We sell computing servers as barebones to universities and AI laboratories, who add their own processor, memory, drives and graphics cards.
They now ask for a 2U rack server that takes eight full-size cards.

1. Rack: 19-inch, EIA-310, 2U, 450 mm between posts, M5 holes 465.1 mm apart. At most 1,000 mm deep over everything that sticks out.
2. Cards: eight passive double-slot PCIe x16 cards of up to 300 W, 111.15 mm high, 39 mm thick, 267 to 285 mm long, 312 mm with extender.
3. Host: one LGA 4094 processor of up to 280 W, eight DDR4 modules. At the rear, two low-profile x16 slots, network and service ports.
4. Drives: eight 2.5-inch drives, 15 mm thick (SFF-8201), changed from the front while running, without tools or disturbing a neighbour. Hand force up to 40 N.
5. Power: 200 to 240 V, through our stock 2,200 W CRPS supplies (73.5 x 40 x 185 mm), changed from the rear without tools. If one fails, the server keeps running; reduced speed is allowed.
6. Cooling: full load with inlet air of 10 to 35 °C. Exhaust at most 20 K warmer.
7. Card service: with the server off, drawn out and uncovered, a card is changed within 15 minutes, with no cable in the chassis unplugged.
8. Handling: at most 35 kg with cards, covers and rails. Each front grip takes a 250 N pull. On its rails the loaded floor sags less than 1 mm.
9. Standards: IEC 62368-1, and EMC class A.
10. Covers, rails and processor sink are separate projects. The covers' underside lies 86.5 mm above the chassis underside.
11. Volume and cost: 3,000 a year, at a works cost of 2,500 euros without the buyer's parts.
12. Maker: a sheet-metal shop that also assembles electronics. It approves a press die only for sheet parts needed 5,000 times a year or more. Mouldings and boards are bought out.

**Design reasoning**

**1. What the figures demand**

Eight cards take 2,400 W. With the processor and its board (530 W), drives (100 W), fans (400 W) and card switches, I design for 3,500 W. At 12 V that is 3,500 / 12 = 292 A. One supply gives 2,200 W, so I need two.

A card is 111.15 mm high and 2U is under 89 mm, so the cards lie flat. Two, 40.64 mm apart, take 79.6 mm of height. That makes four stacks of two.

**2. Two tunnels and a lane**

- *Four stacks abreast:* 4 x 111.15 = 444.6 mm, and the tub is 446 mm wide inside. The sockets no longer fit.
- *Three abreast, the fourth behind beside the motherboard:* this fits, but the processor then breathes air already heated by 600 W per stack.
- *Chosen:* two stacks in line down each side, and a centre lane for drives, motherboard and supplies. The processor has its own air, warmed only by the drives and two fans. The lane is 182 mm wide inside and each tunnel 131 mm.

**3. Cards that cannot be plugged in where they lie**

A card enters its socket by 7.5 mm, sideways. In place, its outer edge is less than 4 mm from the side wall, so it could never be pulled out there. Each stack therefore sits in a lift-out cage, loaded on the bench.

Cables to each cage would break need 7. Instead, the cage's riser board has two edge tongues that drop into sockets on a distribution board in the floor: one for 12 V, one for data. A cage draws about 615 / 12 = 51 A through a 70 A connector.

Two pointed 8 mm pins in the floor guide each cage. They enter its feet 19 mm above the seat and are at full diameter at 12 mm. The tongues meet their sockets only at 7.5 mm. The feet land on the floor, so no connector carries weight.

Eight direct x16 links would use all 128 lanes of the processor. A switch on each riser serves two cards from one x16 link. The price is shared bandwidth.

**4. Moving air through two cards in a row**

80 mm is the tallest standard fan that fits. Each tunnel has three in series: before, between and behind the cages. The last stands in a hood behind the rear panel, which costs 40 mm of depth and leaves the tunnel to the cards. Two more fans serve the lane.

A tunnel carries 1,230 W in its two cages and 150 W of fans. For a rise of 20 K it needs 1,380 / (1,206 x 20) = 0.057 m³/s. A fan moves about 0.061 m³/s unobstructed; past the cards I expect nearer 0.048 m³/s, which gives 24 K.

**5. Supplies under the motherboard**

Side by side, the supplies take 147 mm of the lane's 182 mm at the rear panel. Ports and card slots need that width too, so the motherboard goes above, on a deck 41.5 mm up. Memory modules then reach 49.5 + 2.4 + 31.25 = 83.2 mm, 3.3 mm under the cover. A sheet ramp lifts the lane's air onto the board.

**6. A floor that hangs between rails**

The tub is 1 mm galvanised steel. At 1.5 mm it would weigh nearly 2 kg more. I stiffen it with the two lane walls, 65 to 80 mm high, each held by seven screws through the floor and one through the rear panel. The deck is riveted between them.

**7. Drives that pry themselves out**

Eight drives stand on edge at 17 mm pitch. The backplane's sockets reach 5 mm into them. A lever pivots at the foot of each tray. Its nose pushes on the bay's sill and moves the tray out 5.4 mm; its toe hooks into a slot in the bay floor and draws the tray home. A finger 48 mm above the pin works against a nose 8.5 to 10 mm below it, so the hand feels about a fifth of the plug's resistance. A plain pull tab would pass on all of it. A sprung catch holds the lever shut.

**8. Front, grips and earth**

A 1.5 mm steel frame carries the handles and is riveted to floor and walls. Handles are 7 mm steel rod. With 250 N at the middle of the 50 mm span, taken as simply supported, stress is 250 x 50 / 4 / 33.7 = 93 MPa.

Grilles have hexagons 5.6 mm across at 7 mm pitch, which opens 64% of the field. Bronze clips earth cages, drive cage and rear brackets to the cover. Conductive gaskets earth the trays.

**9. Making it at 3,000 a year**

- *Tub, panels, front frame, lane walls, deck, air ramp, drive guides, cages, hoods:* turret punch and press brake. Most are needed 3,000 times a year, too few for the maker to approve a die. Drive guides, cages and hoods reach 6,000, but I spare the price of dies for them. Each keeps one thickness and one bend radius.
- *Tray frames, card gates, fan brackets, fan guards, wall ledges, supply walls, riser brackets, slot covers, clips:* progressive dies; each is needed at least 6,000 times a year. One gate design serves all eight places.
- *Grilles, bay frame, ears:* punched mild steel, black powder, bare at the earth points.
- *Bezels, levers, catches, buttons, control pod:* moulded PC-ABS V0, with draft on all but the small buttons. Lifting straps are PA6.
- *Boards:* FR4, with heavy copper in the distribution board.
- *Handles, springs, chip sinks:* bent rod, coiled wire, sawn extrusion.

**10. Bought parts**

Supplies, fans and their rubber mounts, sockets and connectors, switch chips, thumbscrews, guide pins, standoffs, gaskets, rivets and screws.

**11. Order of assembly**

1. Press pins and standoffs into the tub. Rivet in rear panel, fan brackets, ledges and the boxed centre-fan guards.
2. Fit the drive cage with its backplane, then front frame with grilles and handles, bay frame and ears.
3. Fit the front, middle and centre fans.
4. Screw in the distribution board and plug in its harnesses. Stand the supply walls.
5. Lower the deck with its lane walls over them; screw from below and behind. Fit the hoods with their fans.
6. Fit motherboard, air ramp and rear risers.
7. Load the cages on the bench and lower them in.
8. Push in supplies, then trays with levers open, and shut the levers.

**12. Check against the brief**

1. Rack: met for the server itself. 482.6 mm over the ears, body 448 mm, screws 465.1 mm apart, about 875 mm deep overall. Only 1 mm is left on each side between the posts, which is tight for the rails and has to be settled with their designer.
2. Cards: met for size; two take 79.6 mm of the 82 mm between the floor and the film under the cage top, and the gates stand 312 mm apart.
3. Host: sockets, slots and network ports are provided, and for service two USB ports, one RJ45 and one VGA. Cooling a 280 W processor is to be tested with its sink.
4. Drives: access met. Hand force to be tested; the catch should need about 5 N.
5. Power: 4,400 W for 3,500 W, and access met. After a failure the cards must drop to about 130 W each, as the other supply's 178 A give 2,136 W and (2,136 - 1,090) / 8 = 131 W. A power-brake line is meant to do this; whether one supply bears 3,500 W until the cards have slowed has to be worked out and tested.
6. Cooling: missed by my estimate, which is 24 K in the tunnels; to be tested. At 35 °C inlet the rear cards get air at about 47 °C; whether they run at 300 W in that has to be settled with the buyer from the cards' data. Side vents ahead of the middle fan should help, if pressure there draws air in. Stronger fans are no cure, as they heat the same air: 20 K would take 1.5 times the flow and 50 x 1.5³ = 169 W per fan, since (1,230 + 3 x 169) / (1,206 x 0.072) = 20 K. Before release I must therefore ask the buyer to choose between 24 K and cards held to about 240 W each, as (1,206 x 0.048 x 20 - 180 for fans and switches) / 4 = 244 W. The model does not have this limit. The lane's outlet is tight: about 2,000 mm² of small holes. Its 730 W need 730 / (1,206 x 20) = 0.030 m³/s, or 15 m/s there, less what the supplies draw. I must work out the pressure loss before release, and open the rear panel further if the two fans can't overcome it.
7. Card service: no chassis cable is unplugged. Time to be tested.
8. Handling: mass about 30 kg, to be weighed. Covers and rails aren't in the model; they may add 5 kg up to the limit of 35 kg, to be agreed with their designers. The handle rod is sound, at 93 MPa against the 235 MPa at which S235 yields; frame and rivets need a pull test. Sag is estimated at 0.6 mm, to be tested.
9. Standards: to be tested.
10. Covers: seats and contacts provided at 86.5 mm. The cover also holds the cages down. Holding them without it is missed: only their weight does so, and the server must not be shipped or tipped uncovered. Before release a captive fastening of each cage to the chassis has to be worked out, which is freed from above and lets the cage rise; undoing it counts towards the 15 minutes of need 7. The model does not have this fastening.
11. Cost: not costed; the sum against 2,500 euros is due before release. Punched large sheets, shared gates and clips, and standard bought parts serve it.
12. Maker: met; no progressive die is for a part needed fewer than 6,000 times a year.

design.py (build123d, millimetres) builds the pieces and their assembly, and ends with product, the parts list, where each made piece names the folder of its shop programs. Its other words: bodies: what moves as one, the first standing still; joins: how the copies of a body hold; joints: a tree, each at 0 in the pose drawn; stops: copies that meet at the end of a range; followers: pushed along until they touch; springs: their two ends; cables: drawn only; order: each copy with the way it comes from, and how far; show: about six seconds of the product at work; part_of: the larger machine; yearly: how many are made in a year; spec: the ratings, loads, sizes and flows of such a product; tools: tool points with their payload. Part 1 of 3:

FILE: design.py
from math import asin, atan2, cos, degrees, hypot, radians, sin, tan

from build123d import *


# Sheet and what joins it
T, R = 1.0, 1.0
TURN = T + R                                    # from a flange's outer face to the end of its bend
CLEAR_D, SINK_D, SINK_CONE = 3.3, 5.7, 120      # flush rivets and flat screws share one countersink
STANDOFF_D, COLLAR_H = 4.2, 1.1                 # sheet and collar give an M3 screw four turns
FINGER_L, FINGER_W = 13, 5                      # contact fingers for the covers
CLIP_W, CLIP_SPAN, CLIP_WEB, CLIP_T, CLIP_RISE = 4, 8.4, 7.2, 0.05, 1.5
CLIP_SLOT, CLIP_HOOK = 1.4, 1.2

# Tub
HALF, FRONT, DEPTH, HEIGHT = 224, 1, 800, 86.5
MID = 42.75                                     # middle height of fans, cards and drives
RIM_STEP, RIM_Z = 1.2, (70, 76)
COVER_SLOTS, COVER_SLOT_Z = (38, 130, 224, 400, 576, 754), 78.5
RIM_FINGERS = [y + 24 * i for y, n in ((84, 2), (160, 2), (260, 5), (460, 4), (602, 6), (782, 1)) for i in range(n)]
VENT_AT, VENT_PITCH, VENT_COUNT, VENT = (328, 9), (8.2, 5.5), (15, 11), (6.4, 4)
RAIL_HOLES, RAIL_DIMPLE = [(207, 59), (195, 54), (207, 48)], (242, 53)
RAIL_BRIDGES = [(273, 58), (273, 46), (775, 24)]
LEDGE_Y, LEDGE_Z, LEDGE_RIVETS = (365, 495), (58.5, 69), [(385.4, 63), (474.6, 63)]

# Front: EIA-310, 2U
PANEL_HALF, PANEL_H, RACK_X, RACK_Z, THUMB_TRAVEL = 241.3, 87.5, 232.55, (21.5, 66), 7
EAR_T, EAR_FACE = 1.5, -2
CORNER_RIVETS, EAR_RIVETS = ([(y, z) for z in (18, 57)] for y in (14, 64))  # the first pass through wall, ear and front frame
FRAME_T, FRAME_HALF, FRAME_FLANGE, FRAME_RIVETS = 1.5, 221.2, 14, [(x, 8.5) for x in (90, 150, 210)]
FRAME_SIDE, POD_LEAD_Z = (7, 68), (70, 81)
BAY_HALF, BAY_SCREW, COVER_SCREW = 74, (81, MID), (0, 11)
GRILLE_SCREWS = [(115, 20.5), (115, 65)]
HEX_AF, HEX_PITCH = 5.6, 7
HANDLE_X, HANDLE_Z, HANDLE_D, HANDLE_OUT, HANDLE_R, HANDLE_THREAD = 193, (21, 71), 7, 30, 13, 10
POD_X, POD_Z, POD_W, POD_H, POD_DEEP, POD_WALL = -230.3, 60.75, 22, 53.5, 27, 1.8
POD_KEYS, POD_LAMPS = [(2.5, 6.5), (2.5, -6)], [(-5.5, z) for z in (9, 3, -3, -9)]
POD_SCREWS, POD_INSERT, POD_BOARD_Y, POD_TOP_SCREW = [(0, 14), (0, -13.5)], (0, -21.3), -18, -10
KEY_SWITCH_H, KEY_TRAVEL, KEY_PLAY = 2.5, 0.3, 0.4
TAG_X, TAG_Z, TAG_T, TAG_PULL = 70.9, (5.2, 21), 1.0, 45

# Drive bays: 2.5 inch drives to SFF-8201
BAYS = [17 * (i - 3.5) for i in range(8)]
BAY_W, BAY_Z, BAY_PLAY = 68.5, (5, 80.5), 0.3
DRIVE_CAGE_HALF, DRIVE_CAGE_TOP = 74.5, 85.5
DRIVE_CAGE_RIVETS, DRIVE_CAGE_RIBS, DRIVE_CAGE_CLIPS = [(81, 46), (81, 100)], (22, 69, 116), [(x, 11) for x in (-58, -22, 22, 58)]
GUIDE_Y, GUIDE_SCREWS = (2.5, 115.5), [(x, y) for x in (-44, 41) for y in (30, 88)]
GUIDE_BRIDGES = [(27.5, 11, 3.5), (59, 39, 4), (90.5, 11, 3.5)]  # y, length, width: the narrow ones lead the tray in
GASKET, GASKET_Y, GASKET_SEAT = (136, 3, 1.8), 17, 1
TOE_SLOT, TOE_PLAY, TOE_Z, LEVER_NOSE = (2.8, 11.5), 0.15, 1.6, (-1.3, 2)
DRIVE, DRIVE_Y, DRIVE_X = (15, 100.45, 69.85), 16, -7
DRIVE_HOLES = [(DRIVE_Y + DRIVE[1] - a, MID + s * 61.72 / 2) for a in (14, 90.6) for s in (-1, 1)]
BACKPLANE_Y, BACKPLANE_T, BACKPLANE_SCREWS = 121, 2.4, [(x, z) for x in (-67, 67) for z in (9.5, 72.5)]
BACKPLANE_Z, BACKPLANE_BACKING = (2, 79), BACKPLANE_Y + BACKPLANE_T + 0.3  # a lip above and two bridges below back it
BACKPLANE_FEED, BACKPLANE_PORTS = (42, 11), [(x, 70) for x in (-46, -22, 20, 44)]
PLUG_X, PLUG_Z = -3.5, MID - 4.8  # the drive's plug to SFF-8223
TRAY_HALF, TRAY_WALL, BEZEL_Y, BEZEL_SCREWS = 8.2, 1.5, (-3, 12), (28, 55)
LEVER_AT, CATCH_AT, PIN_D, PIN_GRIP = (0, 12), (6, 66), 2, 0.02
LEVER_FACE, LEVER_TIP, FOOT_Y, CATCH_TOP = -5.5, 66.7, -8, 79
LEVER_BACK, LEVER_OVER, LEVER_OPEN, HEEL_STOP = 1, 0.6, 40, 17  # it can pass its shut place by LEVER_OVER, so that the catch drops
LEVER_VENT, LEVER_GRID = (2.9, 5.1), [(x, 24.5 + 6.6 * j) for x in (-2.2, 2.2) for j in range(6)]
COIL_R, COIL_WIRE, COIL_X, COIL_LEGS, COIL_SPREAD = 1.6, 0.5, (2.7, 6.1), (7.5, 12.9), 45
CATCH_SPRING_Z, CATCH_SPRING = 74.3, (0.5, 4, 10)  # wire, outside, fitted length
DRAFT, SHUT_OFF = 0.6, 3

# Fans: 80 x 38, holes 71.5 apart
FAN, FAN_DEEP, FAN_FLANGE, FAN_HOLE_D = 80, 38, 4, 4.4
FAN_HOLES = [(a * 35.75, b * 35.75) for a in (-1, 1) for b in (-1, 1)]
TUNNEL_FAN_X, TUNNEL_FAN_Y, FAN_BRACKET_RIVETS = 167, (58, 449), [(x, y) for x in (101, 214) for y in (-10, -26)]
LANE_FAN_X, LANE_FAN_Y, GUARD_RIVETS = 41, 196, [(-66, 27), (66, 27)]
GUARD_Y, GUARD_HALF, GUARD_SIDE_RIVETS = FAN_DEEP / 2 + 0.3, 84, [(26.5, z) for z in (30, 56)]
FAN_BRACKET_X = (94.5, 220.3)
FAN_PLUGS = [(106, 42, 72, 0), (76, 229, 62, 0), (110, 428, 60, 0), (110, 815, MID, 90)]  # x, y, z, turn
HOOD_X, HOOD_W, HOOD_H, HOOD_DEEP = 155, 102, 84, 40
HOOD_SCREWS, HOOD_LEAD = [(-57, 0), (57, 0)], ((107, 118), (9, 21))  # the window for the fan's lead

# GPU cages, from the line where two meet; cards and sockets to PCIe CEM
SPLIT, CAGE_X, CAGE_END, CAGE_TOP = 430, (95, 211), 366.5, 85.5
WINDOWS, WINDOW, RECESS, FILM_T = [(158, y) for y in (124, 199, 274)], (74, 45), (88, 60, 1.2), 0.25
STRAP_Y, STRAP_X, STRAP_W, STRAP_T, STRAP_RISE = (70, 324), (104, 191), 17, 1.0, 6
STRAP_HEAD = (5.6, 31, 1.2)
CAGE_CLIPS = [(123, 349), (178, 349), (103, 256), (103, 47)]
CAGE_SIDE, CAGE_LIP = (28, 345), (220, 336)
GATE_Y, GATE_FOOT, GATE_DEEP, GATE_SHELF, GATE_SIDE = (43, 355), (118, 208), 13, (213, 11.5), 16
GATE_RIVETS, GATE_SIDE_RIVET, GATE_PIN, GATE_PIN_D = [(134, 6.5), (178, 6.5)], (-11.5, -26), (156, 7.3), 8
CARD_PITCH, CARD_L, CARD_H, CARD_W, CARD_BOARD_Z, CARD_TAB = 40.64, 267, 111.15, 39, -16, 104.9
BRACKET_L, BRACKET_W, BRACKET_T, BRACKET_TIP, BRACKET_ASIDE = 120, 18.42, 0.86, (7.25, 10.2), 7  # aside: from the card's board to the bracket's middle
CARD_SCREW_Y = 7
SLOT_L, SLOT_W, SLOT_H, SLOT_KEY, SLOT_TONGUE, SLOT_FLOOR, KEY_TO_BRACKET = 89, 7.5, 11, 30, 84.3, 3.5, 59.05
BOARD_T, RISER_STANDOFF, SWITCH_AT, CARD_HEADERS = 1.6, 8, (160, 52), [(59, 32), (59, 64)]  # the headers' plugs stand beyond the end of a card of 285
TONGUE_Y, TONGUE_L, UPLINK_Y = 93, 55, 170.5  # a tongue for 12 V and one for the x16 link
CHIP, CHIP_H, SINK, SINK_PINS = 25, 2.5, (40, 36, 9), [(-16.5, -13), (16.5, 13)]
SINK_BASE, SINK_FIN_T, SINK_FINS = 2, 1.3, [3.8 * (i - 3) for i in range(7)]
SWITCH_SINK_L = 64

# Centre lane
LANE_X, LANE_Y, LANE_TOP, LANE_STEP, LANE_FILM_T = 91, (62, 795), (81, 66), 262, 0.4
LANE_FEET = [(85, y) for y in (25, 148, 250, 636, 766)] + [(98, y) for y in (391, 468)]  # they carry the floor
LANE_RIVETS, LANE_NOSE, FOOT_L = [(y, 35) for y in (324, 460, 620, 770)], (16, 20), 18
LANE_TIE = (98, 58)  # to the rear panel
GROMMETS, GROMMET_D = [(407, 19), (792, 14)], (14, 9)  # the rear one lies behind the cage, and a slit lets its lead in
DECK_Z, DECK_Y, DECK_RIBS = 41.5, (312, 798.5), (501, 536, 571)
RAMP_HALF, RAMP_TOP, RAMP_KNEE, RAMP_LEG, RAMP_SCREW = 68, 266, (236, 19), 44, (0, 272.5)
BASE_Z, BASE_T, BASE_Y, BASE_HALF, WING_NECK = 5, 2.4, (282, 608), 88, (61, 148)  # distribution board
WING = [(BASE_HALF, WING_NECK[0]), (118, WING_NECK[0]), (118, 200), (110, 200), (110, 217), (93.5, 217), (93.5, WING_NECK[1]), (BASE_HALF, WING_NECK[1])]
BASE_SCREWS = [(x, SPLIT + y) for x in (-113, 113) for y in (-185, -93, 93, 185)] + [(0, 294), (0, 430), (0, 580)]
BASE_FEEDS, BASE_DRIVE_FEED, BASE_HEADER = [(60, 296), (-60, 296)], (-24, 296), (24, 296)
BASE_FANS = [(s * 76, y) for y in (360, 410, 450, 500) for s in (1, -1)]
BASE_LINKS = [(s * x, y) for x, y in ((26.5, 408), (36, 356)) for s in (1, -1)]  # four PCIe cables
MAIN_LINKS, LINK = [(s * x, 302) for x in (26.5, 67.5) for s in (1, -1)], (40, 9, 8)  # their sockets under the motherboard open toward the ramp
SUPPLY, SUPPLY_X, SUPPLY_PLAY, SUPPLY_CARD_Z = (73.5, 185, 40), 40.5, 0.25, 10.6  # CRPS
LATCH_Z, LATCH_ROOT, LATCH_RAMP, LATCH_BARB, LATCH_PLAY = (15, 27), -45, (-16, -7), 1.5, 0.7
SUPPLY_WALL_Y, SUPPLY_TABS, TAB_L, TAB_PLAY = (614, 797), (665, 775), 10, 0.1
SUPPLY_PRONGS = [(T, 4.5), (24, 39)]  # a foot, and the key
MAIN_Z, MAIN_T, MAIN_Y, MAIN_HALF = 47.5, 2.0, (278, 797), 89
MAIN_SCREWS = [(-65, 337), (63, 337), (0, 286), (-82, 425), (82, 425), (-82, 632), (-80, 761), (68, 764)] + [(x, y) for x in (-84, 84) for y in (490, 582)]
CPU_Y, DIMM_X = 536, [s * (49 + 8.6 * i) for s in (-1, 1) for i in range(4)]
CPU_FRAME, CPU_PLATE_T, CPU_SCREWS = (78, 120, 5), 3, [(s * x, y) for s in (1, -1) for x, y in ((24, 54.5), (34, -54.5))]
LAN_AT, SFP_X, MAIN_FEEDS, PANEL_HEADER = (-36, 712), (-46, -31), [(61, 287), (-52, 652)], (-68, 285)
MAIN_HEADER = (64, 638)
DATA_PORTS = [(-68, 684 + 17 * i) for i in range(4)]
REAR_PORTS = {"USB": (-69, 15, 16.5), "RJ45": (30, 17, 14.5), "VGA": (58, 32, 13.5)}  # x, width, height
REAR_RISERS, REAR_POST, REAR_RISER_SCREWS, BRACKET_SCREW = (0, 86), (-10, 642), [(660, 70), (764, 70)], (-9, 66.5)
SHELF_X, SHELF_SCREW, REAR_WINDOW = -74, (805.5, 74.5), (-69, -15)
COVER_T, COVER_L, BRACKET_CLIPS, BRACKET_PITCH = 0.8, 79.2, (-40.5, 788.5), 8.4
BRACKET_TOP = HEIGHT - 0.5  # the flange that carries the clips leaves them room under the cover
REAR_VENT, REAR_VENT_PITCH = 4.8, 5.8
REAR_RIVETS, REAR_FEET = [(792, 14), (792, 57)], [(x, 792) for x in (-85, 0, 85)]

MAIN_TOP, BASE_TOP, TRAY_Z = MAIN_Z + MAIN_T, BASE_Z + BASE_T, (BAY_Z[0] + BAY_PLAY, BAY_Z[1] - BAY_PLAY)
SIDES, CUT = (1, -1), Mode.SUBTRACT
RISER_X, CARD_X, SLOT_Y = CAGE_X[0] + RISER_STANDOFF, GATE_SHELF[0] - CARD_TAB, GATE_Y[1] - KEY_TO_BRACKET - SLOT_KEY
CARD_SLOT_Z = {side: [MID + side * (k * CARD_PITCH / 2 + CARD_BOARD_Z) for k in (-1, 1)] for side in SIDES}
CARD_TIPS = [CARD_BOARD_Z + BRACKET_ASIDE + k * CARD_PITCH / 2 for k in range(2)]
RISER_SCREWS = {side: [(100, 30), (100, 74)] + [(y, z + side * 8) for y in (236, 286) for z in CARD_SLOT_Z[side]] for side in SIDES}  # two beside each slot
REAR_SLOT_Y, REAR_SLOT_Z = DEPTH - 2 * T - KEY_TO_BRACKET - SLOT_KEY, SHELF_SCREW[1] + BRACKET_ASIDE
SHELF_Z, COVER_TIP = ((SHELF_SCREW[1] - w / 2, SHELF_SCREW[1] + w / 2) for w in (12.4, BRACKET_TIP[1]))


# ---- Features that many pieces share ----

def at_x(x):
    return Plane.YZ.offset(x)


def at_y(y):
    return Plane.XZ.offset(-y)


def at_z(z):
    return Plane.XY.offset(z)


def pairs(points):
    """Each point and its mirror image on the left side."""
    return [(s * x, y) for s in SIDES for x, y in points]


def turned(point, about, angle):
    u, v, a = point[0] - about[0], point[1] - about[1], radians(angle)
    return about[0] + u * cos(a) - v * sin(a), about[1] + u * sin(a) + v * cos(a)


def seats(plane, points, side=1, lift=0):
    """Places on a plane, with z along its normal (side 1) or against it."""
    return [plane.location * Pos(u, v, side * lift) * Rot(0 if side > 0 else 180, 0, 0) for u, v in points]


def patch(us, vs, radius=0, mode=Mode.ADD):
    with Locations((sum(us) / 2, sum(vs) / 2)):
        size = abs(us[1] - us[0]), abs(vs[1] - vs[0])
        RectangleRounded(*size, radius, mode=mode) if radius else Rectangle(*size, mode=mode)


def block(xs, ys, zs, mode=Mode.ADD):
    with Locations((sum(xs) / 2, sum(ys) / 2, sum(zs) / 2)):
        Box(*(abs(b - a) for a, b in (xs, ys, zs)), mode=mode)


def rod(places, d, start, end, mode=Mode.ADD):
    with Locations(*[p * Pos(0, 0, (start + end) / 2) for p in places]):
        Cylinder(d / 2, abs(end - start), mode=mode)


def cored(plane, points, d, depth):
    """Blind holes along a plane's normal, formed by tapered core pins."""
    with BuildSketch(plane, mode=Mode.PRIVATE) as mouths:
        with Locations(*points):
            Circle(d / 2)
    extrude(mouths.sketch, amount=depth, taper=DRAFT, mode=CUT)


def revolved(*points):
    with BuildPart() as part:
        with BuildSketch(Plane.XZ):
            Polygon(*points, align=None)
        revolve(axis=Axis.Z)
    return part.part


def prism(at, span, *points, mode=Mode.ADD, taper=0):
    """An outline, extruded both ways from the middle of a span."""
    with BuildPart() as part:
        with BuildSketch(at(sum(span) / 2)):
            Polygon(*points, align=None)
        extrude(amount=abs(span[1] - span[0]) / 2, both=True, taper=taper)
    add(part.part, mode=mode)


def fold(at, span, *points, t=T, r=R):
    """A bent strip; the points follow the middle of the sheet."""
    with BuildPart() as strip:
        with BuildSketch(at(sum(span) / 2)):
            with BuildLine():
                FilletPolyline(*points, radius=r + t / 2)
            trace(line_width=t)
        extrude(amount=abs(span[1] - span[0]) / 2, both=True)
    add(strip.part)


def before(plane):
    """Where a punch starts: clear of the sheet whose middle is this plane."""
    return plane.offset(-2 * T)


def pierce():
    extrude(amount=4 * T, mode=CUT)


def holes(plane, points, d=CLEAR_D, reach=T):
    rod(seats(plane, points), d, -reach, reach, CUT)


def countersinks(plane, points, side, t=T):
    depth = (SINK_D - CLEAR_D) / 2 / tan(radians(SINK_CONE / 2))
    tool = revolved((0, 0), (0, -t), (CLEAR_D / 2, -t), (CLEAR_D / 2, -depth), (SINK_D / 2, 0))
    with Locations(*seats(plane, points, side, t / 2)):
        add(tool, mode=CUT)


def collars(plane, points, side, t=T):
    """Drawn collars, tapped M3."""
    rod(seats(plane, points, side), 3 + t, 0, t / 2 + COLLAR_H)
    rod(seats(plane, points, side), 3, -t / 2, t / 2 + COLLAR_H, CUT)


def bridges(plane, points, side, length, width, height, angle=0):
    a = length / 2
    ridge = [(-a, 0), (height - a, height), (a - height, height), (a, 0)]
    with BuildPart() as hump:
        prism(at_y, (-width / 2, width / 2), *ridge)
    for lift, mode in ((T / 2, Mode.ADD), (-T / 2, CUT)):
        with Locations(*[p * Rot(0, 0, angle) for p in seats(plane, points, side, lift)]):
            add(hump.part, mode=mode)


def embosses(plane, points, side, length, width, height, radius):
    with BuildPart() as hump:
        with BuildSketch():
            RectangleRounded(length + 2 * height, width + 2 * height, radius + height)
        extrude(amount=height, taper=45)
    for lift, mode in ((T / 2, Mode.ADD), (-T / 2, CUT)):
        with Locations(*seats(plane, points, side, lift)):
            add(hump.part, mode=mode)


def fingers(points, angle=0, t=T):
    """U-shaped slits that leave a spring finger."""
    with BuildSketch(mode=Mode.PRIVATE) as slit:
        with Locations((FINGER_W / 2, 0)):
            SlotOverall(FINGER_L + FINGER_W, FINGER_W)
            SlotOverall(FINGER_L + FINGER_W - 2 * t, FINGER_W - 2 * t, mode=CUT)
        Rectangle(FINGER_L, FINGER_W, mode=Mode.INTERSECT)
    with Locations(*points):
        add(slit.sketch, rotation=angle)


def clip_slots(points):
    with Locations(*[(x, y + s * (CLIP_WEB + CLIP_SLOT) / 2) for x, y in points for s in SIDES]):
        Rectangle(CLIP_W + 0.6, CLIP_SLOT)


def fan_opening(points):
    with BuildSketch(mode=Mode.PRIVATE) as bore:
        Circle(38)
        Rectangle(FAN, 71, mode=Mode.INTERSECT)
    with Locations(*points):
        add(bore.sketch)


def fan_guard(points, rings=((37, 30), (28.5, 21.5), (20, 13))):
    """Three rings of openings between four spokes, and the holes for the fan's mounts."""
    with BuildSketch(mode=Mode.PRIVATE) as guard:
        for outer, inner in rings:
            Circle(outer)
            Circle(inner, mode=CUT)
        for angle in (0, 90):
            Rectangle(FAN, 2, rotation=angle, mode=CUT)
        with Locations(*FAN_HOLES):
            Circle(FAN_HOLE_D / 2)
    with Locations(*points):
        add(guard.sketch)


def handed(part, side):
    return part if side > 0 else mirror(part, Plane.YZ)


# ---- Chassis ----

FAN_RIVETS = pairs([(x, y + fan) for fan in TUNNEL_FAN_Y for x, y in FAN_BRACKET_RIVETS]) + [(x, LANE_FAN_Y + s * y) for s in SIDES for x, y in GUARD_RIVETS]
FLOOR_RIVETS = pairs(DRIVE_CAGE_RIVETS) + REAR_FEET + FAN_RIVETS
CAGE_PINS = pairs([(GATE_PIN[0], SPLIT + s * y) for s in SIDES for y in (GATE_Y[0] - GATE_PIN[1], GATE_Y[1] + GATE_PIN[1])])
SUPPLY_HALF = SUPPLY[0] / 2 + SUPPLY_PLAY
SUPPLY_WALLS = {side: [(s * SUPPLY_X + side * (SUPPLY_HALF + T / 2), 0) for s in SIDES] for side in SIDES}


def tab_slots():
    with Locations(*[(x, y) for side in SIDES for x, _ in SUPPLY_WALLS[side] for y in SUPPLY_TABS]):
        Rectangle(T + 2 * TAB_PLAY, TAB_L + 2 * TAB_PLAY)

def make_tub():
    wall, rim = HALF - T / 2, HALF - T / 2 - RIM_STEP
    right = [(wall, T / 2), (wall, RIM_Z[0]), (rim, RIM_Z[1]), (rim, HEIGHT)]
    vents = [(VENT_AT[0] + i * VENT_PITCH[0], VENT_AT[1] + j * VENT_PITCH[1]) for i in range(VENT_COUNT[0]) for j in range(VENT_COUNT[1])]
    floor = at_z(T / 2)
    with BuildPart() as tub:
        fold(at_y, (FRONT, DEPTH), *[(-x, z) for x, z in right[::-1]], *right)
        for s in SIDES:
            countersinks(at_x(s * wall), CORNER_RIVETS + EAR_RIVETS + LEDGE_RIVETS + REAR_RIVETS, s)
            bridges(at_x(s * wall), RAIL_BRIDGES, -s, 18, 4, 2)
            embosses(at_x(s * wall), [RAIL_DIMPLE], -s, 12, 17, 1.2, 5)
        countersinks(floor, FLOOR_RIVETS + pairs(FRAME_RIVETS + LANE_FEET), -1)
        holes(floor, GUIDE_SCREWS + BASE_SCREWS, STANDOFF_D)
        holes(floor, CAGE_PINS, GATE_PIN_D)
        bridges(floor, pairs([(SUPPLY_X, DEPTH - SUPPLY[1] - 2)]), 1, 24, 4, 3)  # stops of the supplies
        bridges(floor, pairs([(25, BACKPLANE_BACKING + 2)]), 1, 24, 4, 3)
        with BuildSketch(before(floor)):
            tab_slots()
            with Locations(*pairs([(RAMP_LEG, RAMP_KNEE[0])])):
                Rectangle(TAB_L + 1, T + 1)
        pierce()
        with BuildSketch(before(at_x(wall)), before(at_x(-wall))):
            with Locations(*[(y, COVER_SLOT_Z) for y in COVER_SLOTS]):  # the covers' pins drop in and slide forward
                patch((-3, 3), (0, 12), 1.5)
                patch((-11, 3), (0, 4), 1.5)
            fingers([(y, 81) for y in RIM_FINGERS])
            with Locations(*[v for v in vents if abs(v[0] - LEDGE_RIVETS[0][0]) > 4 or v[1] < LEDGE_Z[0] - 2]):
                Rectangle(*VENT)
            with Locations(*RAIL_HOLES):
                Circle(1.5)
        pierce()
    return tub.part


def make_ledge():
    """Narrows the gap beside the middle fan; its ends let the cards' screws pass."""
    y = sum(LEDGE_Y) / 2
    with BuildPart() as ledge:
        fold(at_y, (LEDGE_Y[0] - y, LEDGE_Y[1] - y), (-T / 2, LEDGE_Z[0]), (-T / 2, LEDGE_Z[1] - T / 2), (-10, LEDGE_Z[1] - T / 2))
        for s in SIDES:
            block((-11, -6), (s * (GATE_Y[0] - GATE_DEEP - 2), s * y), LEDGE_Z, CUT)
        holes(at_x(-T / 2), [(v - y, z) for v, z in LEDGE_RIVETS])
    return ledge.part


def make_ear(side):
    leg, face = HALF - T - EAR_T / 2, EAR_FACE + EAR_T / 2
    with BuildPart() as ear:
        fold(at_z, (0, PANEL_H), (PANEL_HALF, face), (leg, face), (leg, 70), t=EAR_T, r=EAR_T)
        for zs in ((0, 3), (RIM_Z[0] - 2, PANEL_H)):  # the leg passes between floor and rim
            block((leg - EAR_T, leg + EAR_T), (FRONT, 70), zs, CUT)
        fillet(ear.edges().filter_by(Axis.Y).group_by(Axis.X)[-1], 2)
        holes(at_x(leg), CORNER_RIVETS + EAR_RIVETS, reach=EAR_T)
        holes(at_y(face), [(RACK_X, RACK_Z[0])], 8, EAR_T)
        if side > 0:
            holes(at_y(face), [(RACK_X, RACK_Z[1])], 5.5, EAR_T)
        else:  # seat of the control pod and the way for its cable
            top = PANEL_H - POD_WALL - 0.15 - EAR_T / 2
            block((leg - EAR_T, -POD_X - 3.5), (EAR_FACE, FRONT), (POD_LEAD_Z[0], PANEL_H), CUT)
            block((leg, PANEL_HALF), (EAR_FACE, FRONT), (top - 1.5 * EAR_T, PANEL_H), CUT)
            fold(at_x, (-POD_X - 3.5, -POD_X + 6.5), (face, top - 4), (face, top), (EAR_FACE - 14, top), t=EAR_T, r=EAR_T)
            collars(at_z(top), [(-POD_X + 1.5, EAR_FACE + POD_TOP_SCREW)], -1, EAR_T)
            countersinks(at_y(face), [(-POD_X - POD_INSERT[0], POD_Z + POD_INSERT[1])], -1, EAR_T)
    return handed(ear.part, side)


def bay_opening(sill=BAY_Z[0]):
    patch((-BAY_W, BAY_W), (sill, BAY_Z[1]))
    patch((TAG_X - 0.8, TAG_X + 0.8), (TAG_Z[0] - 0.2, TAG_Z[1] + 0.2))


def make_front_frame():
    """Carries the handles: it is riveted to the floor and both walls, and screwed to the drive cage."""
    t = FRAME_T
    y, low, top, sheet, flange = FRONT + t / 2, T + t / 2, HEIGHT - t / 2, (FRONT, FRONT + t), HALF - T - EAR_T - t / 2
    with BuildPart() as frame:
        block((-BAY_HALF - 5, BAY_HALF + 5), sheet, (T + 2 * t, HEIGHT - 2 * t))
        block((-BAY_HALF, BAY_HALF), sheet, (T, HEIGHT - 2 * t))
        for s in SIDES:
            fold(at_x, (s * (BAY_HALF + 4), s * FRAME_HALF), (FRAME_FLANGE, low), (y, low), (y, top), (FRAME_FLANGE, top), t=t, r=t)
            block((s * (flange - 1.5 * t), s * HALF), sheet, (FRAME_SIDE[0] - t, FRAME_SIDE[1] + 2 * t), CUT)
            fold(at_z, FRAME_SIDE, (s * (flange - 5), y), (s * flange, y), (s * flange, CORNER_RIVETS[0][0] + 6.5), t=t, r=t)
            holes(at_x(s * flange), CORNER_RIVETS)
        with BuildSketch(before(at_y(y))):
            patch((86, 109), (8, 79.5), 3)
            patch((124, 211), (8, 79.5), 3)
            for zs in ((5, HANDLE_Z[0] + 6), (HANDLE_Z[1] - 6, 82)):
                patch((HANDLE_X - 8, FRAME_HALF), zs, mode=CUT)
            with Locations(*[(HANDLE_X, z) for z in HANDLE_Z]):
                Circle(4.5 / 2)
            mirror(about=Plane.YZ)
            bay_opening(BAY_Z[0] - T - 0.3)  # the guide's lip passes
            patch((-FRAME_HALF, -FRAME_HALF + 4), POD_LEAD_Z)
        pierce()
        with BuildSketch(before(at_z(top))):
            fingers(pairs([(x, 8.5) for x in (96, 130, 164, 198)]), 180, t)
            with Locations(*pairs([(181, 9.5)])):
                Circle(2.5)
        pierce()
        holes(at_z(low), pairs(FRAME_RIVETS))
        holes(at_y(y), pairs([BAY_SCREW]))
        collars(at_y(y), pairs(GRILLE_SCREWS), -1, t)
    return frame.part


def make_grille(side):
    step = HEX_PITCH * cos(radians(30))
    handle = [(HANDLE_X, z) for z in HANDLE_Z]
    field = [(83 + i * step, 9.5 + (j + i % 2 / 2) * HEX_PITCH) for i in range(23) for j in range(11 - i % 2)]
    field = [(x, z) for x, z in field if all(hypot(x - u, z - v) > 7.5 for u, v in GRILLE_SCREWS + handle)
             and not (x < 92 and abs(z - MID) < 12) and not (110 < x < 127 and abs(z - MID) < 20) and not (side < 0 and x > 196 and z > 60)]
    with BuildPart() as grille:
        with BuildSketch(at_y(T)):
            patch((BAY_HALF + 0.3, FRAME_HALF), (0, HEIGHT))
            patch((BAY_HALF, BAY_SCREW[0] + 6.3), (MID - 7.3, MID + 7.3), mode=CUT)
            if side < 0:
                patch((FRAME_HALF - 2.5, FRAME_HALF), POD_LEAD_Z, mode=CUT)
            with Locations((122, MID)), GridLocations(0, 7, 1, 4):
                Rectangle(1.6, 5, mode=CUT)
            with Locations(*handle):
                Circle(4.5 / 2, mode=CUT)
        extrude(amount=T)
        countersinks(at_y(T / 2), GRILLE_SCREWS, 1)
        with BuildSketch(before(at_y(T / 2))):
            with Locations(*field):
                RegularPolygon(HEX_AF / 2, 6, major_radius=False)
        pierce()
    return handed(grille.part, side)


def make_bay_frame():
    with BuildPart() as frame:
        block((-BAY_HALF, BAY_HALF), (0, T), (0, HEIGHT))
        block((-BAY_SCREW[0] - 6, BAY_SCREW[0] + 6), (0, T), (MID - 7, MID + 7))
        with BuildSketch(before(at_y(T / 2))):
            bay_opening()
        pierce()
        countersinks(at_y(T / 2), pairs([BAY_SCREW]), 1)
    return frame.part


def make_handle():
    span = HANDLE_Z[1] - HANDLE_Z[0]
    with BuildPart() as handle:
        with BuildLine(Plane.YZ):
            FilletPolyline((0, 0), (-HANDLE_OUT, 0), (-HANDLE_OUT, span), (0, span), radius=HANDLE_R)
        with BuildSketch(Plane.XZ):
            Circle(HANDLE_D / 2)
        sweep()
        rod(seats(at_y(0), [(0, 0), (0, span)]), 4, 0, HANDLE_THREAD, CUT)
        rod(seats(at_y(0), [(0, 0), (0, span)]), 3.3, 0, HANDLE_THREAD + 2, CUT)
    return handle.part


def make_tag():
    """The pull-out card for the serial number: a bump on a spring arm keeps it in, and the barb on its slit end stops it."""
    (low, high), back, end = TAG_Z, FRONT + FRAME_T, TAG_PULL + 10
    barb = back + TAG_PULL
    with BuildPart() as tag:
        prism(at_x, (-TAG_T / 2, TAG_T / 2), (-9, 3), (0, 3), (0, low), (end, low), (end, high - 1), (barb, high + 1.2), (barb, high), (back + 4, high),
              (back + 1.2, high + 1), (back - 0.5, high - 0.5), (back - 0.5, high - 3), (19, high - 3), (19, high - 5), (0, high - 5), (0, 25), (-5, 25), (-9, 18))
        block((-TAG_T, TAG_T), (end - 26, end), (high - 7.5, high - 4.5), CUT)
    return tag.part


def make_rear_panel():
    y, flange = DEPTH - T / 2, HALF - 1.5 * T
    ports = [((x - w / 2, x + w / 2), (MAIN_TOP - 0.5, MAIN_TOP + h)) for x, w, h in [*REAR_PORTS.values(), (sum(SFP_X) / 2, 31, 10.5)]]
    slots = [((x + SHELF_X - 6, x + REAR_WINDOW[1]), (SHELF_Z[0] - 0.3, HEIGHT)) for x in REAR_RISERS]
    fields = [(-87.5, 52.2, 2, 3), (-87.5, 71, 1, 3), (-57.75, 52.2, 1, 3), (-51.5, 63.8, 5, 1), (-18.5, 52.2, 7, 2), (-1.1, 63.8, 4, 1), (-18.5, 63.8, 1, 1),
              (78, 52.2, 2, 2), (84.5, 12, 1, 5), (-84.5, 12, 1, 5)]  # first hole, columns and rows: wherever ports and brackets leave room
    with BuildPart() as panel:
        block((-flange + 1.5, flange - 1.5), (DEPTH - T, DEPTH), (T + TURN, HEIGHT))
        fold(at_z, (5, RIM_Z[0] - 4), (-flange, DEPTH - 14), (-flange, y), (flange, y), (flange, DEPTH - 14))
        for x, _ in REAR_FEET:
            half = 5 if x else SUPPLY_X - SUPPLY_HALF
            fold(at_x, (x - half, x + half), (y, 6), (y, 1.5 * T), (DEPTH - 13, 1.5 * T))
        with BuildSketch(before(at_y(y))):
            for s in SIDES:
                patch((s * SUPPLY_X - SUPPLY_HALF, s * SUPPLY_X + SUPPLY_HALF), (0, DECK_Z))
                patch([s * x for x in HOOD_LEAD[0]], HOOD_LEAD[1], 2)
            fan_opening(pairs([(HOOD_X, MID)]))  # no larger than the fan's bore, as the panel carries the lane
            for opening in ports + slots:
                patch(*opening)
            with Locations(*[(x + i * REAR_VENT_PITCH, z + j * REAR_VENT_PITCH) for x, z, columns, rows in fields for i in range(columns) for j in range(rows)]):
                Rectangle(REAR_VENT, REAR_VENT)
            with Locations(*[(x + BRACKET_SCREW[0], BRACKET_SCREW[1]) for x in REAR_RISERS]):
                Circle(CLEAR_D / 2)
        pierce()
        holes(at_z(1.5 * T), REAR_FEET)
        for s in SIDES:
            holes(at_x(s * flange), REAR_RIVETS)
        countersinks(at_y(y), pairs([LANE_TIE]), -1)
        collars(at_y(y), pairs([(HOOD_X + x, MID + z) for x, z in HOOD_SCREWS]), 1)
    return panel.part


def make_lane_wall(side):
    x = LANE_X + T / 2
    with BuildPart() as wall:
        with BuildSketch(at_x(LANE_X)):
            Polygon((LANE_Y[0], LANE_NOSE[1]), LANE_NOSE, (LANE_NOSE[0], T + TURN), (DECK_Y[1], T + TURN), (DECK_Y[1], 25), (LANE_Y[1], 25),
                    (LANE_Y[1], LANE_TOP[1]), (LANE_STEP + 8, LANE_TOP[1]), (LANE_STEP - 7, LANE_TOP[0]), (LANE_Y[0], LANE_TOP[0]), align=None)
            for s in SIDES:  # the distribution board reaches through to the cages
                patch((SPLIT + s * (WING_NECK[0] - 3), SPLIT + s * (WING_NECK[1] + 3)), (0, BASE_TOP + 2.6), mode=CUT)
            for place, d in zip(GROMMETS, GROMMET_D):
                with Locations(place):
                    Circle(d / 2, mode=CUT)
            with Locations(GROMMETS[1]):
                patch((0, GROMMET_D[1]), (-2, 2), mode=CUT)
        extrude(amount=T)
        for u, y in LANE_FEET:
            fold(at_y, (y - FOOT_L / 2, y + FOOT_L / 2), (x, 6), (x, 1.5 * T), (u + (5 if u > x else -5), 1.5 * T))
        fold(at_z, (LANE_TIE[1] - 8, LANE_TOP[1]), (x, LANE_Y[1] - 1), (x, DEPTH - 1.5 * T), (LANE_TIE[0] + 5, DEPTH - 1.5 * T))
        collars(at_y(DEPTH - 1.5 * T), [LANE_TIE], 1)
        collars(at_z(1.5 * T), LANE_FEET, 1)
        countersinks(at_x(x), LANE_RIVETS, 1)
    return handed(wall.part, side)


def make_lane_film():
    with BuildPart() as film:
        prism(at_x, (-LANE_FILM_T / 2, LANE_FILM_T / 2), (LANE_STEP + 10, MAIN_Z - 3), (700, MAIN_Z - 3), (700, LANE_TOP[1] + 2), (LANE_STEP + 40, LANE_TOP[1] + 2), (LANE_STEP + 10, 58))
    return film.part


POSTS = [(x + REAR_POST[0], REAR_POST[1]) for x in REAR_RISERS]


def make_deck():
    """Carries the motherboard over the supplies; three ribs back the processor's plate."""
    x, z = LANE_X - T / 2, DECK_Z + T / 2
    with BuildPart() as deck:
        fold(at_y, DECK_Y, (-x, 29), (-x, z), (x, z), (x, 29))
        block((-5.5, 5.5), (RAMP_SCREW[1] - 4.5, DECK_Y[0]), (DECK_Z, DECK_Z + T))
        with BuildSketch(before(at_z(z))):
            tab_slots()
        pierce()
        holes(at_z(z), MAIN_SCREWS + POSTS, STANDOFF_D)
        collars(at_z(z), [RAMP_SCREW], -1)
        embosses(at_z(z), [(0, y) for y in DECK_RIBS], 1, 150, 6, MAIN_Z - CPU_PLATE_T - DECK_Z - T, 2)
        for s in SIDES:
            holes(at_x(s * x), LANE_RIVETS)
    return deck.part


def make_ramp():
    """Lifts the air onto the motherboard. Its legs stand in slots of the floor; with its one screw out, the plugs under the board's front edge lie open."""
    (y, knee), z = RAMP_KNEE, DECK_Z + 1.5 * T
    with BuildPart() as ramp:
        fold(at_x, (-RAMP_HALF, RAMP_HALF), (MAIN_Y[0] - 1, z), (RAMP_TOP, z), RAMP_KNEE, (y, knee - 5))
        for x in (-RAMP_LEG, RAMP_LEG):
            block((x - 8, x + 8), (y - T / 2, y + T / 2), (T, knee - 5))
            block((x - TAB_L / 2, x + TAB_L / 2), (y - T / 2, y + T / 2), (0, T))
        holes(at_z(z), [RAMP_SCREW])
    return ramp.part


def make_supply_wall(side):
    """Side of a supply's bay."""
    front, top = SUPPLY_WALL_Y[0], DECK_Z + T
    with BuildPart() as wall:
        with BuildSketch(at_x(-T / 2)):
            patch((front + 3, SUPPLY_WALL_Y[1]), (T, DECK_Z))
            for a, b in ((y - TAB_L / 2, y + TAB_L / 2) for y in SUPPLY_TABS):
                Polygon((a, 0), (b, 0), (b, top), (b - 2, top + 1.5), (a + 2, top + 1.5), (a, top), align=None)
            patch((DEPTH - 16, DEPTH), (0, 5.5), mode=CUT)
            if side > 0:
                patch((DEPTH + LATCH_RAMP[0] - 1, DEPTH + LATCH_RAMP[1] + LATCH_PLAY), (T + LATCH_Z[0] - 1, T + LATCH_Z[1] + 1.5), mode=CUT)
        extrude(amount=T)
        for zs in SUPPLY_PRONGS:
            fold(at_z, zs, (0, front + 4), (0, front), (-side * 10.5, front))
    return wall.part


# ---- Fans ----

def make_fan_bracket(side):
    """Stands on two gussets, which take the fan's thrust."""
    (inner, outer), top, step, deep = FAN_BRACKET_X, CAGE_TOP - T - 0.3, LEDGE_Z[1] - T - 0.5, -32
    with BuildPart() as bracket:
        prism(at_y, (0, T), (inner + 1.5, T + 0.3), (outer - 1.5, T + 0.3), (outer - 1.5, step), (212, step), (212, top - TURN), (inner + 1.5, top - TURN))
        for x, inward, high in ((inner, 1, top - 5), (outer, -1, step)):
            fold(at_z, (T + TURN, high), (x + 4 * inward, T / 2), (x, T / 2), (x, deep))
            prism(at_x, (x - T, x + T), (deep, 12), (deep, high), (-14, high), mode=CUT)
            fold(at_y, (deep, -4), (x, 6), (x, 1.5 * T), (x + 11.5 * inward, 1.5 * T))
        fold(at_x, (TUNNEL_FAN_X - 29, TUNNEL_FAN_X + 29), (T / 2, top - 4), (T / 2, top - T / 2), (-5, top - T / 2))
        with BuildSketch(before(at_y(T / 2))):
            fan_opening([(TUNNEL_FAN_X, MID)])
            with Locations((TUNNEL_FAN_X, MID)), Locations(*FAN_HOLES):
                Circle(FAN_HOLE_D / 2)
        pierce()
        holes(at_z(1.5 * T), FAN_BRACKET_RIVETS)
    return handed(bracket.part, side)

def make_lane_guard():
    """Two of these are riveted into a box round the centre fans, the long side of each on the short side of the other."""
    y, top, x, end = GUARD_Y + T / 2, 85, GUARD_HALF - T / 2, GUARD_SIDE_RIVETS[0][0] + 5
    with BuildPart() as guard:
        block((T + 1.5 - x, x - 1.5), (y - T / 2, y + T / 2), (T + TURN, top - TURN))
        fold(at_z, (24, 62), (T - x, end), (T - x, y), (x, y), (x, -end))
        fold(at_x, (-70, 70), (y, top - 4), (y, top - T / 2), (y + 9.5, top - T / 2))
        for u, v in GUARD_RIVETS:
            fold(at_x, (u - 10, u + 10), (y, 6), (y, 1.5 * T), (v + 5, 1.5 * T))
        holes(at_x(T - x), GUARD_SIDE_RIVETS)
        countersinks(at_x(x), [(-v, z) for v, z in GUARD_SIDE_RIVETS], 1)
        with BuildSketch(before(at_y(y))):
            fan_guard(pairs([(LANE_FAN_X, MID)]))
        pierce()
        with BuildSketch(before(at_z(top - T / 2))):
            for x, width in pairs([(24, 8), (41, 4), (58, 8)]):
                patch((x - width / 2, x + width / 2), (y + 4, y + 7))
        pierce()
        holes(at_z(1.5 * T), GUARD_RIVETS)
    return guard.part


def make_hood():
    x, y, z = HOOD_W / 2 - T / 2, HOOD_DEEP - T / 2, HOOD_H / 2 - T / 2
    with BuildPart() as hood:
        fold(at_x, (1.5 - x, x - 1.5), (0, -z), (y, -z), (y, z), (0, z))
        fold(at_z, (2.5 - z, z - 2.5), (-x - 11, T / 2), (-x, T / 2), (-x, y), (x, y), (x, T / 2), (x + 11, T / 2))
        with BuildSketch(before(at_y(y))):
            fan_guard([(0, 0)], ((38.5, 30.7), (29.5, 21.7), (20.5, 12.7)))
        pierce()
        holes(at_y(T / 2), HOOD_SCREWS)
    return hood.part


def make_fan_frame():
    with BuildPart() as frame:
        with BuildSketch(at_y(0), at_y(FAN_FLANGE - FAN_DEEP)):
            RectangleRounded(FAN, FAN, 4)
            with Locations(*FAN_HOLES):
                Circle(FAN_HOLE_D / 2, mode=CUT)
        extrude(amount=FAN_FLANGE)
        axis = seats(at_y(0), [(0, 0)])
        rod(axis, FAN - 0.4, 0, FAN_DEEP)
        block((-14, 14), (-FAN_DEEP, 0), (-FAN / 2, FAN / 2))
        for y in (-15, -23):
            block((-28, 28), (y - 1, y + 1), (-FAN / 2, FAN / 2))
        rod(axis, 76.6, 0, FAN_DEEP, CUT)
        with BuildSketch(at_y(0)):
            Circle(20)
            for angle in (45, 135):
                Rectangle(78, 3, rotation=angle)
        extrude(amount=5)
        rod(axis, 8, 0, 24)
    return frame.part


def make_fan_rotor():
    with BuildPart() as rotor:
        with Locations(*[Pos(0, -21, 0) * Rot(0, 72 * i, 0) * Pos(28, 0, 0) * Rot(48, 0, 0) for i in range(5)]):
            Box(26, 1.5, 34)
        axis = seats(at_y(0), [(0, 0)])
        rod(axis, 75, 0, FAN_DEEP, Mode.INTERSECT)
        rod(axis, 41, 5.5, FAN_DEEP - 2)
        rod(axis, 8.1, 0, 24.1, CUT)
    return rotor.part


# ---- Drive bays ----

def make_drive_cage():
    x, z, tab, front = DRIVE_CAGE_HALF - T / 2, DRIVE_CAGE_TOP - T / 2, BACKPLANE_Y - T / 2, GUIDE_Y[0] + T / 2
    with BuildPart() as cage:
        fold(at_y, GUIDE_Y, (-x, T + TURN), (-x, z), (x, z), (x, T + TURN))
        block((1.5 - x, x - 1.5), (GUIDE_Y[1], BACKPLANE_BACKING - R), (z - T / 2, z + T / 2))
        fold(at_x, (-58, 58), (BACKPLANE_Y, z), (BACKPLANE_BACKING + T / 2, z), (BACKPLANE_BACKING + T / 2, BACKPLANE_Z[1] - 2))
        for s in SIDES:
            fold(at_y, (38, 110), (s * x, 6), (s * x, 1.5 * T), (s * 86, 1.5 * T))
            block((s * (x - T), s * (x + T)), (0, front + 2.5), (MID - 10, MID + 10), CUT)
            fold(at_z, (MID - 7, MID + 7), (s * x, front + 4), (s * x, front), (s * (BAY_SCREW[0] + 5), front))
        for u, v in BACKPLANE_SCREWS:
            s = 1 if u > 0 else -1
            fold(at_z, (v - 4.5, v + 4.5), (s * x, GUIDE_Y[1] - 1), (s * x, tab), (u - s * 4, tab))
        with BuildSketch(before(at_z(z))):
            clip_slots(DRIVE_CAGE_CLIPS)
            with Locations((-58, 40), (60, 108)):
                Circle(2)
        pierce()
        holes(at_z(z), GUIDE_SCREWS, STANDOFF_D)
        holes(at_z(1.5 * T), pairs(DRIVE_CAGE_RIVETS))
        collars(at_y(tab), BACKPLANE_SCREWS, 1)
        collars(at_y(front), pairs([BAY_SCREW]), -1)
        collars(at_z(z), [COVER_SCREW], -1)
        embosses(at_z(z), [(0, y) for y in DRIVE_CAGE_RIBS], -1, 130, 6, 1, 1)
    return cage.part


def make_drive_guide():
    """Floor and, turned over, ceiling of the bays."""
    mid = at_z(-T / 2)
    with BuildPart() as guide:
        with BuildSketch(at_z(-T)):
            patch((-73, 73), GUIDE_Y)
            patch((0.5 - BAY_W, BAY_W - 0.5), (FRONT, GUIDE_Y[1]))  # its lip backs the bay frame's sill
            for x in BAYS:
                patch((x - 3, x + 3), TOE_SLOT, mode=CUT)
        extrude(amount=T)
        for y, length, width in GUIDE_BRIDGES:
            bridges(mid, [(x + 4.75 + width / 2, y) for x in [BAYS[0] - 17] + BAYS], 1, length, width, 2, 90)
        embosses(mid, [(0, GASKET_Y), (0, sum(GUIDE_Y) - GASKET_Y)], -1, GASKET[0] + 2, GASKET[1], GASKET_SEAT, 1)
        countersinks(mid, GUIDE_SCREWS, 1)
    return guide.part


def make_gasket():
    """Earths the trays before their drives meet the backplane."""
    with BuildPart() as gasket:
        block((-GASKET[0] / 2, GASKET[0] / 2), (-GASKET[1] / 2, GASKET[1] / 2), (0, GASKET[2]))
        fillet(gasket.edges().filter_by(Axis.X).group_by(Axis.Z)[-1], 1)
    return gasket.part


def make_tray_frame():
    """Carries the drive by its four bottom holes."""
    x, tab, edge, end, (low, high) = DRIVE_X - T / 2, BEZEL_Y[1] + T / 2, 4.4, GUIDE_Y[1], TRAY_Z
    with BuildPart() as frame:
        fold(at_y, (tab + 1.5, end), (edge, low + T / 2), (x, low + T / 2), (x, high - T / 2), (edge, high - T / 2))
        prism(at_z, TRAY_Z, (edge, end - 8), (edge, end), (edge - 3, end), mode=CUT)  # lead-in
        fold(at_z, (HEEL_STOP + 1, high - TURN - 0.5), (x, tab + 4), (x, tab), (TRAY_HALF - 0.2, tab))
        with BuildSketch(before(at_y(tab))):
            with Locations(*pairs([(2.6, z) for z in (35, 41.5, 48, 66.7)])):
                Rectangle(3.6, 4.9)
        pierce()
        with BuildSketch(before(at_x(x))):
            patch((36, 94), (MID - 20, MID + 20), 5)
        pierce()
        holes(at_y(tab), [(0, z) for z in BEZEL_SCREWS])
        countersinks(at_x(x), DRIVE_HOLES, -1)
    return frame.part


def make_bezel():
    (front, back), (low, high), inner = BEZEL_Y, TRAY_Z, TRAY_HALF - TRAY_WALL
    wall = back - TRAY_WALL
    with BuildPart() as bezel:
        with BuildSketch(at_y(front)):
            patch((-TRAY_HALF, TRAY_HALF), (low, high))
        extrude(amount=front - back, taper=DRAFT)
        prism(at_x, (-TRAY_HALF, TRAY_HALF), (front, low), (back, low), (back, low + (back - front) * tan(radians(SHUT_OFF))), mode=CUT)
        block((-TRAY_HALF, TRAY_HALF), (front, 0), (high - 1, 85))  # the lip stops the tray on the bay frame
        with BuildSketch(at_y(front)):
            patch((-inner, inner), (0, high - TRAY_WALL))
        extrude(amount=front - wall, taper=DRAFT, mode=CUT)
        with BuildSketch(at_y(wall)):
            with Locations(*[(0, z) for z in BEZEL_SCREWS]):
                Circle(3)
        extrude(amount=wall - LEVER_BACK - LEVER_OVER, taper=DRAFT)
        with BuildSketch(at_y(wall)):
            with Locations((0, CATCH_SPRING_Z)):
                Circle(2.1)
        seat = wall - LEVER_FACE - CATCH_SPRING[2]
        extrude(amount=seat, taper=DRAFT)
        rod(seats(at_y(wall), [(0, CATCH_SPRING_Z)]), 2.6, 0, seat + 2)
        cored(at_y(back), [(0, z) for z in BEZEL_SCREWS], 2.3, 9.1)
        with BuildSketch(before(at_y(back))):
            for zs in ((0, HEEL_STOP), (33, 40.5), (42.5, 50), (63.5, 70)):
                patch((-4.5, 4.5), zs, 1)
        pierce()
        holes(at_x(0), [LEVER_AT, CATCH_AT], PIN_D - PIN_GRIP, TRAY_HALF)
    return bezel.part


LEVER_HEEL = [turned((y, HEEL_STOP), LEVER_AT, -LEVER_OPEN) for y in (BEZEL_Y[1], 5)]


def make_lever():
    """Its nose and toe straddle the sill: the nose pries the tray out, and the toe draws it home. Open, its heel meets the bezel's back wall."""
    seat, skirt, toe, (nose, tip), throat = -COIL_R - COIL_WIRE / 2, FOOT_Y + TRAY_WALL, TOE_SLOT[0] + TOE_PLAY, LEVER_NOSE, BAY_Z[0] + 0.8
    with BuildPart() as lever:
        prism(at_x, (-6.3, 6.3), (LEVER_FACE, 19), (skirt, 16), (seat, 16), (seat, 20.3), (LEVER_BACK, 20.3), (LEVER_BACK, 61), (seat, LEVER_TIP - 3.2),
              (LEVER_FACE + 1.2, LEVER_TIP), (LEVER_FACE, LEVER_TIP), taper=DRAFT)
        prism(at_x, (-TRAY_HALF, TRAY_HALF), (FOOT_Y, 4), (skirt, 4), (skirt, 15.4), (-4.5, 18.5), (-3.4, 18.5), (-3.4, 20), (LEVER_FACE, 20), (FOOT_Y, 16), taper=DRAFT)
        prism(at_x, (-2, 2), (skirt - 0.5, 4.5), (nose - 2, tip), (nose, tip), (nose, throat), (toe, throat), (toe, TOE_Z), (toe + 2, TOE_Z), *LEVER_HEEL,
              (LEVER_BACK - 0.5, 21.3), (-4.5, 21.3), (skirt - 0.5, 15.6))
        with BuildSketch(at_x(0)):
            with Locations(LEVER_AT):
                Circle(2.8)
        extrude(amount=-6.3, taper=DRAFT)
        holes(at_x(0), [LEVER_AT], PIN_D + 0.25, TRAY_HALF)
        with BuildSketch(at_y(LEVER_FACE)):
            with Locations(*LEVER_GRID):
                Rectangle(*LEVER_VENT)
        extrude(amount=LEVER_FACE - LEVER_BACK, taper=1, mode=CUT)
    return lever.part


def make_catch():
    face, wall = LEVER_FACE - TRAY_WALL, BEZEL_Y[1] - TRAY_WALL
    with BuildPart() as catch:
        prism(at_x, (-6.3, 6.3), (LEVER_FACE, LEVER_TIP - 1.2), (LEVER_FACE, LEVER_TIP + 0.9), (2, LEVER_TIP + 0.9), (3.2, 64.5), (8.5, 60.5), (wall, 60.5),
              (wall, 62.5), (8.8, 64), (8.5, 68), (6, 70), (LEVER_FACE, 70), (LEVER_FACE, CATCH_TOP), (face, CATCH_TOP), (face, LEVER_TIP - 0.2),
              (face + 0.9, LEVER_TIP - 1.2), taper=DRAFT)
        prism(at_x, (-7.7, 7.7), (face, 73.5), (LEVER_FACE, 73.5), (LEVER_FACE, CATCH_TOP), (face, CATCH_TOP), taper=DRAFT)
        rod(seats(at_y(LEVER_FACE), [(0, CATCH_SPRING_Z)]), 2.6, 0.5, -2)
        holes(at_x(0), [CATCH_AT], PIN_D + 0.25, TRAY_HALF)
    return catch.part


def make_catch_spring():
    wire, outside, length = CATCH_SPRING
    return revolved((outside / 2 - wire, 0), (outside / 2, 0), (outside / 2, length), (outside / 2 - wire, length))


COIL_ROOTS = [(-COIL_R, 0), turned((COIL_R, 0), (0, 0), -COIL_SPREAD)]
COIL_TIPS = [(-COIL_R, COIL_LEGS[0]), turned((COIL_R, COIL_LEGS[1]), (0, 0), -COIL_SPREAD)]


def make_lever_spring():
    with BuildPart() as spring:
        axis = seats(at_x(0), [(0, 0)])
        rod(axis, 2 * COIL_R + COIL_WIRE, COIL_X[0] - COIL_WIRE / 2, COIL_X[1] + COIL_WIRE / 2)
        rod(axis, 2 * COIL_R - COIL_WIRE, 0, TRAY_HALF, CUT)
        for x, root, tip, length in zip(COIL_X, COIL_ROOTS, COIL_TIPS, COIL_LEGS):
            rod([Plane((x, *root), z_dir=(0, tip[0] - root[0], tip[1] - root[1])).location], COIL_WIRE - 0.02, 0, length)
    return spring.part


def make_drive():
    end = DRIVE_Y + DRIVE[1]
    with BuildPart() as drive:
        block((DRIVE_X, DRIVE_X + DRIVE[0]), (DRIVE_Y, end), (MID - DRIVE[2] / 2, MID + DRIVE[2] / 2))
        block((PLUG_X - 2.7, PLUG_X + 2.7), (end - 5.5, end), (PLUG_Z - 21.2, PLUG_Z + 21.2), CUT)
        rod(seats(at_x(DRIVE_X), DRIVE_HOLES), 3, 0, 4.5, CUT)
    return drive.part


def make_drive_socket():
    with BuildPart() as socket:
        with BuildSketch():
            Rectangle(5, 42)
        extrude(amount=9.5)
        chamfer(socket.edges().group_by(Axis.Z)[-1], 1.4)
    return socket.part


# ---- GPU cages ----

CAGE_RIVETS = [(x, y) for x, v in GATE_RIVETS for y in (GATE_Y[0] - v, GATE_Y[1] + v)]
CAGE_SIDE_RIVETS = [(y, MID + GATE_SIDE_RIVET[1]) for y in (GATE_Y[0] - GATE_SIDE_RIVET[0], GATE_Y[1] + GATE_SIDE_RIVET[0])]
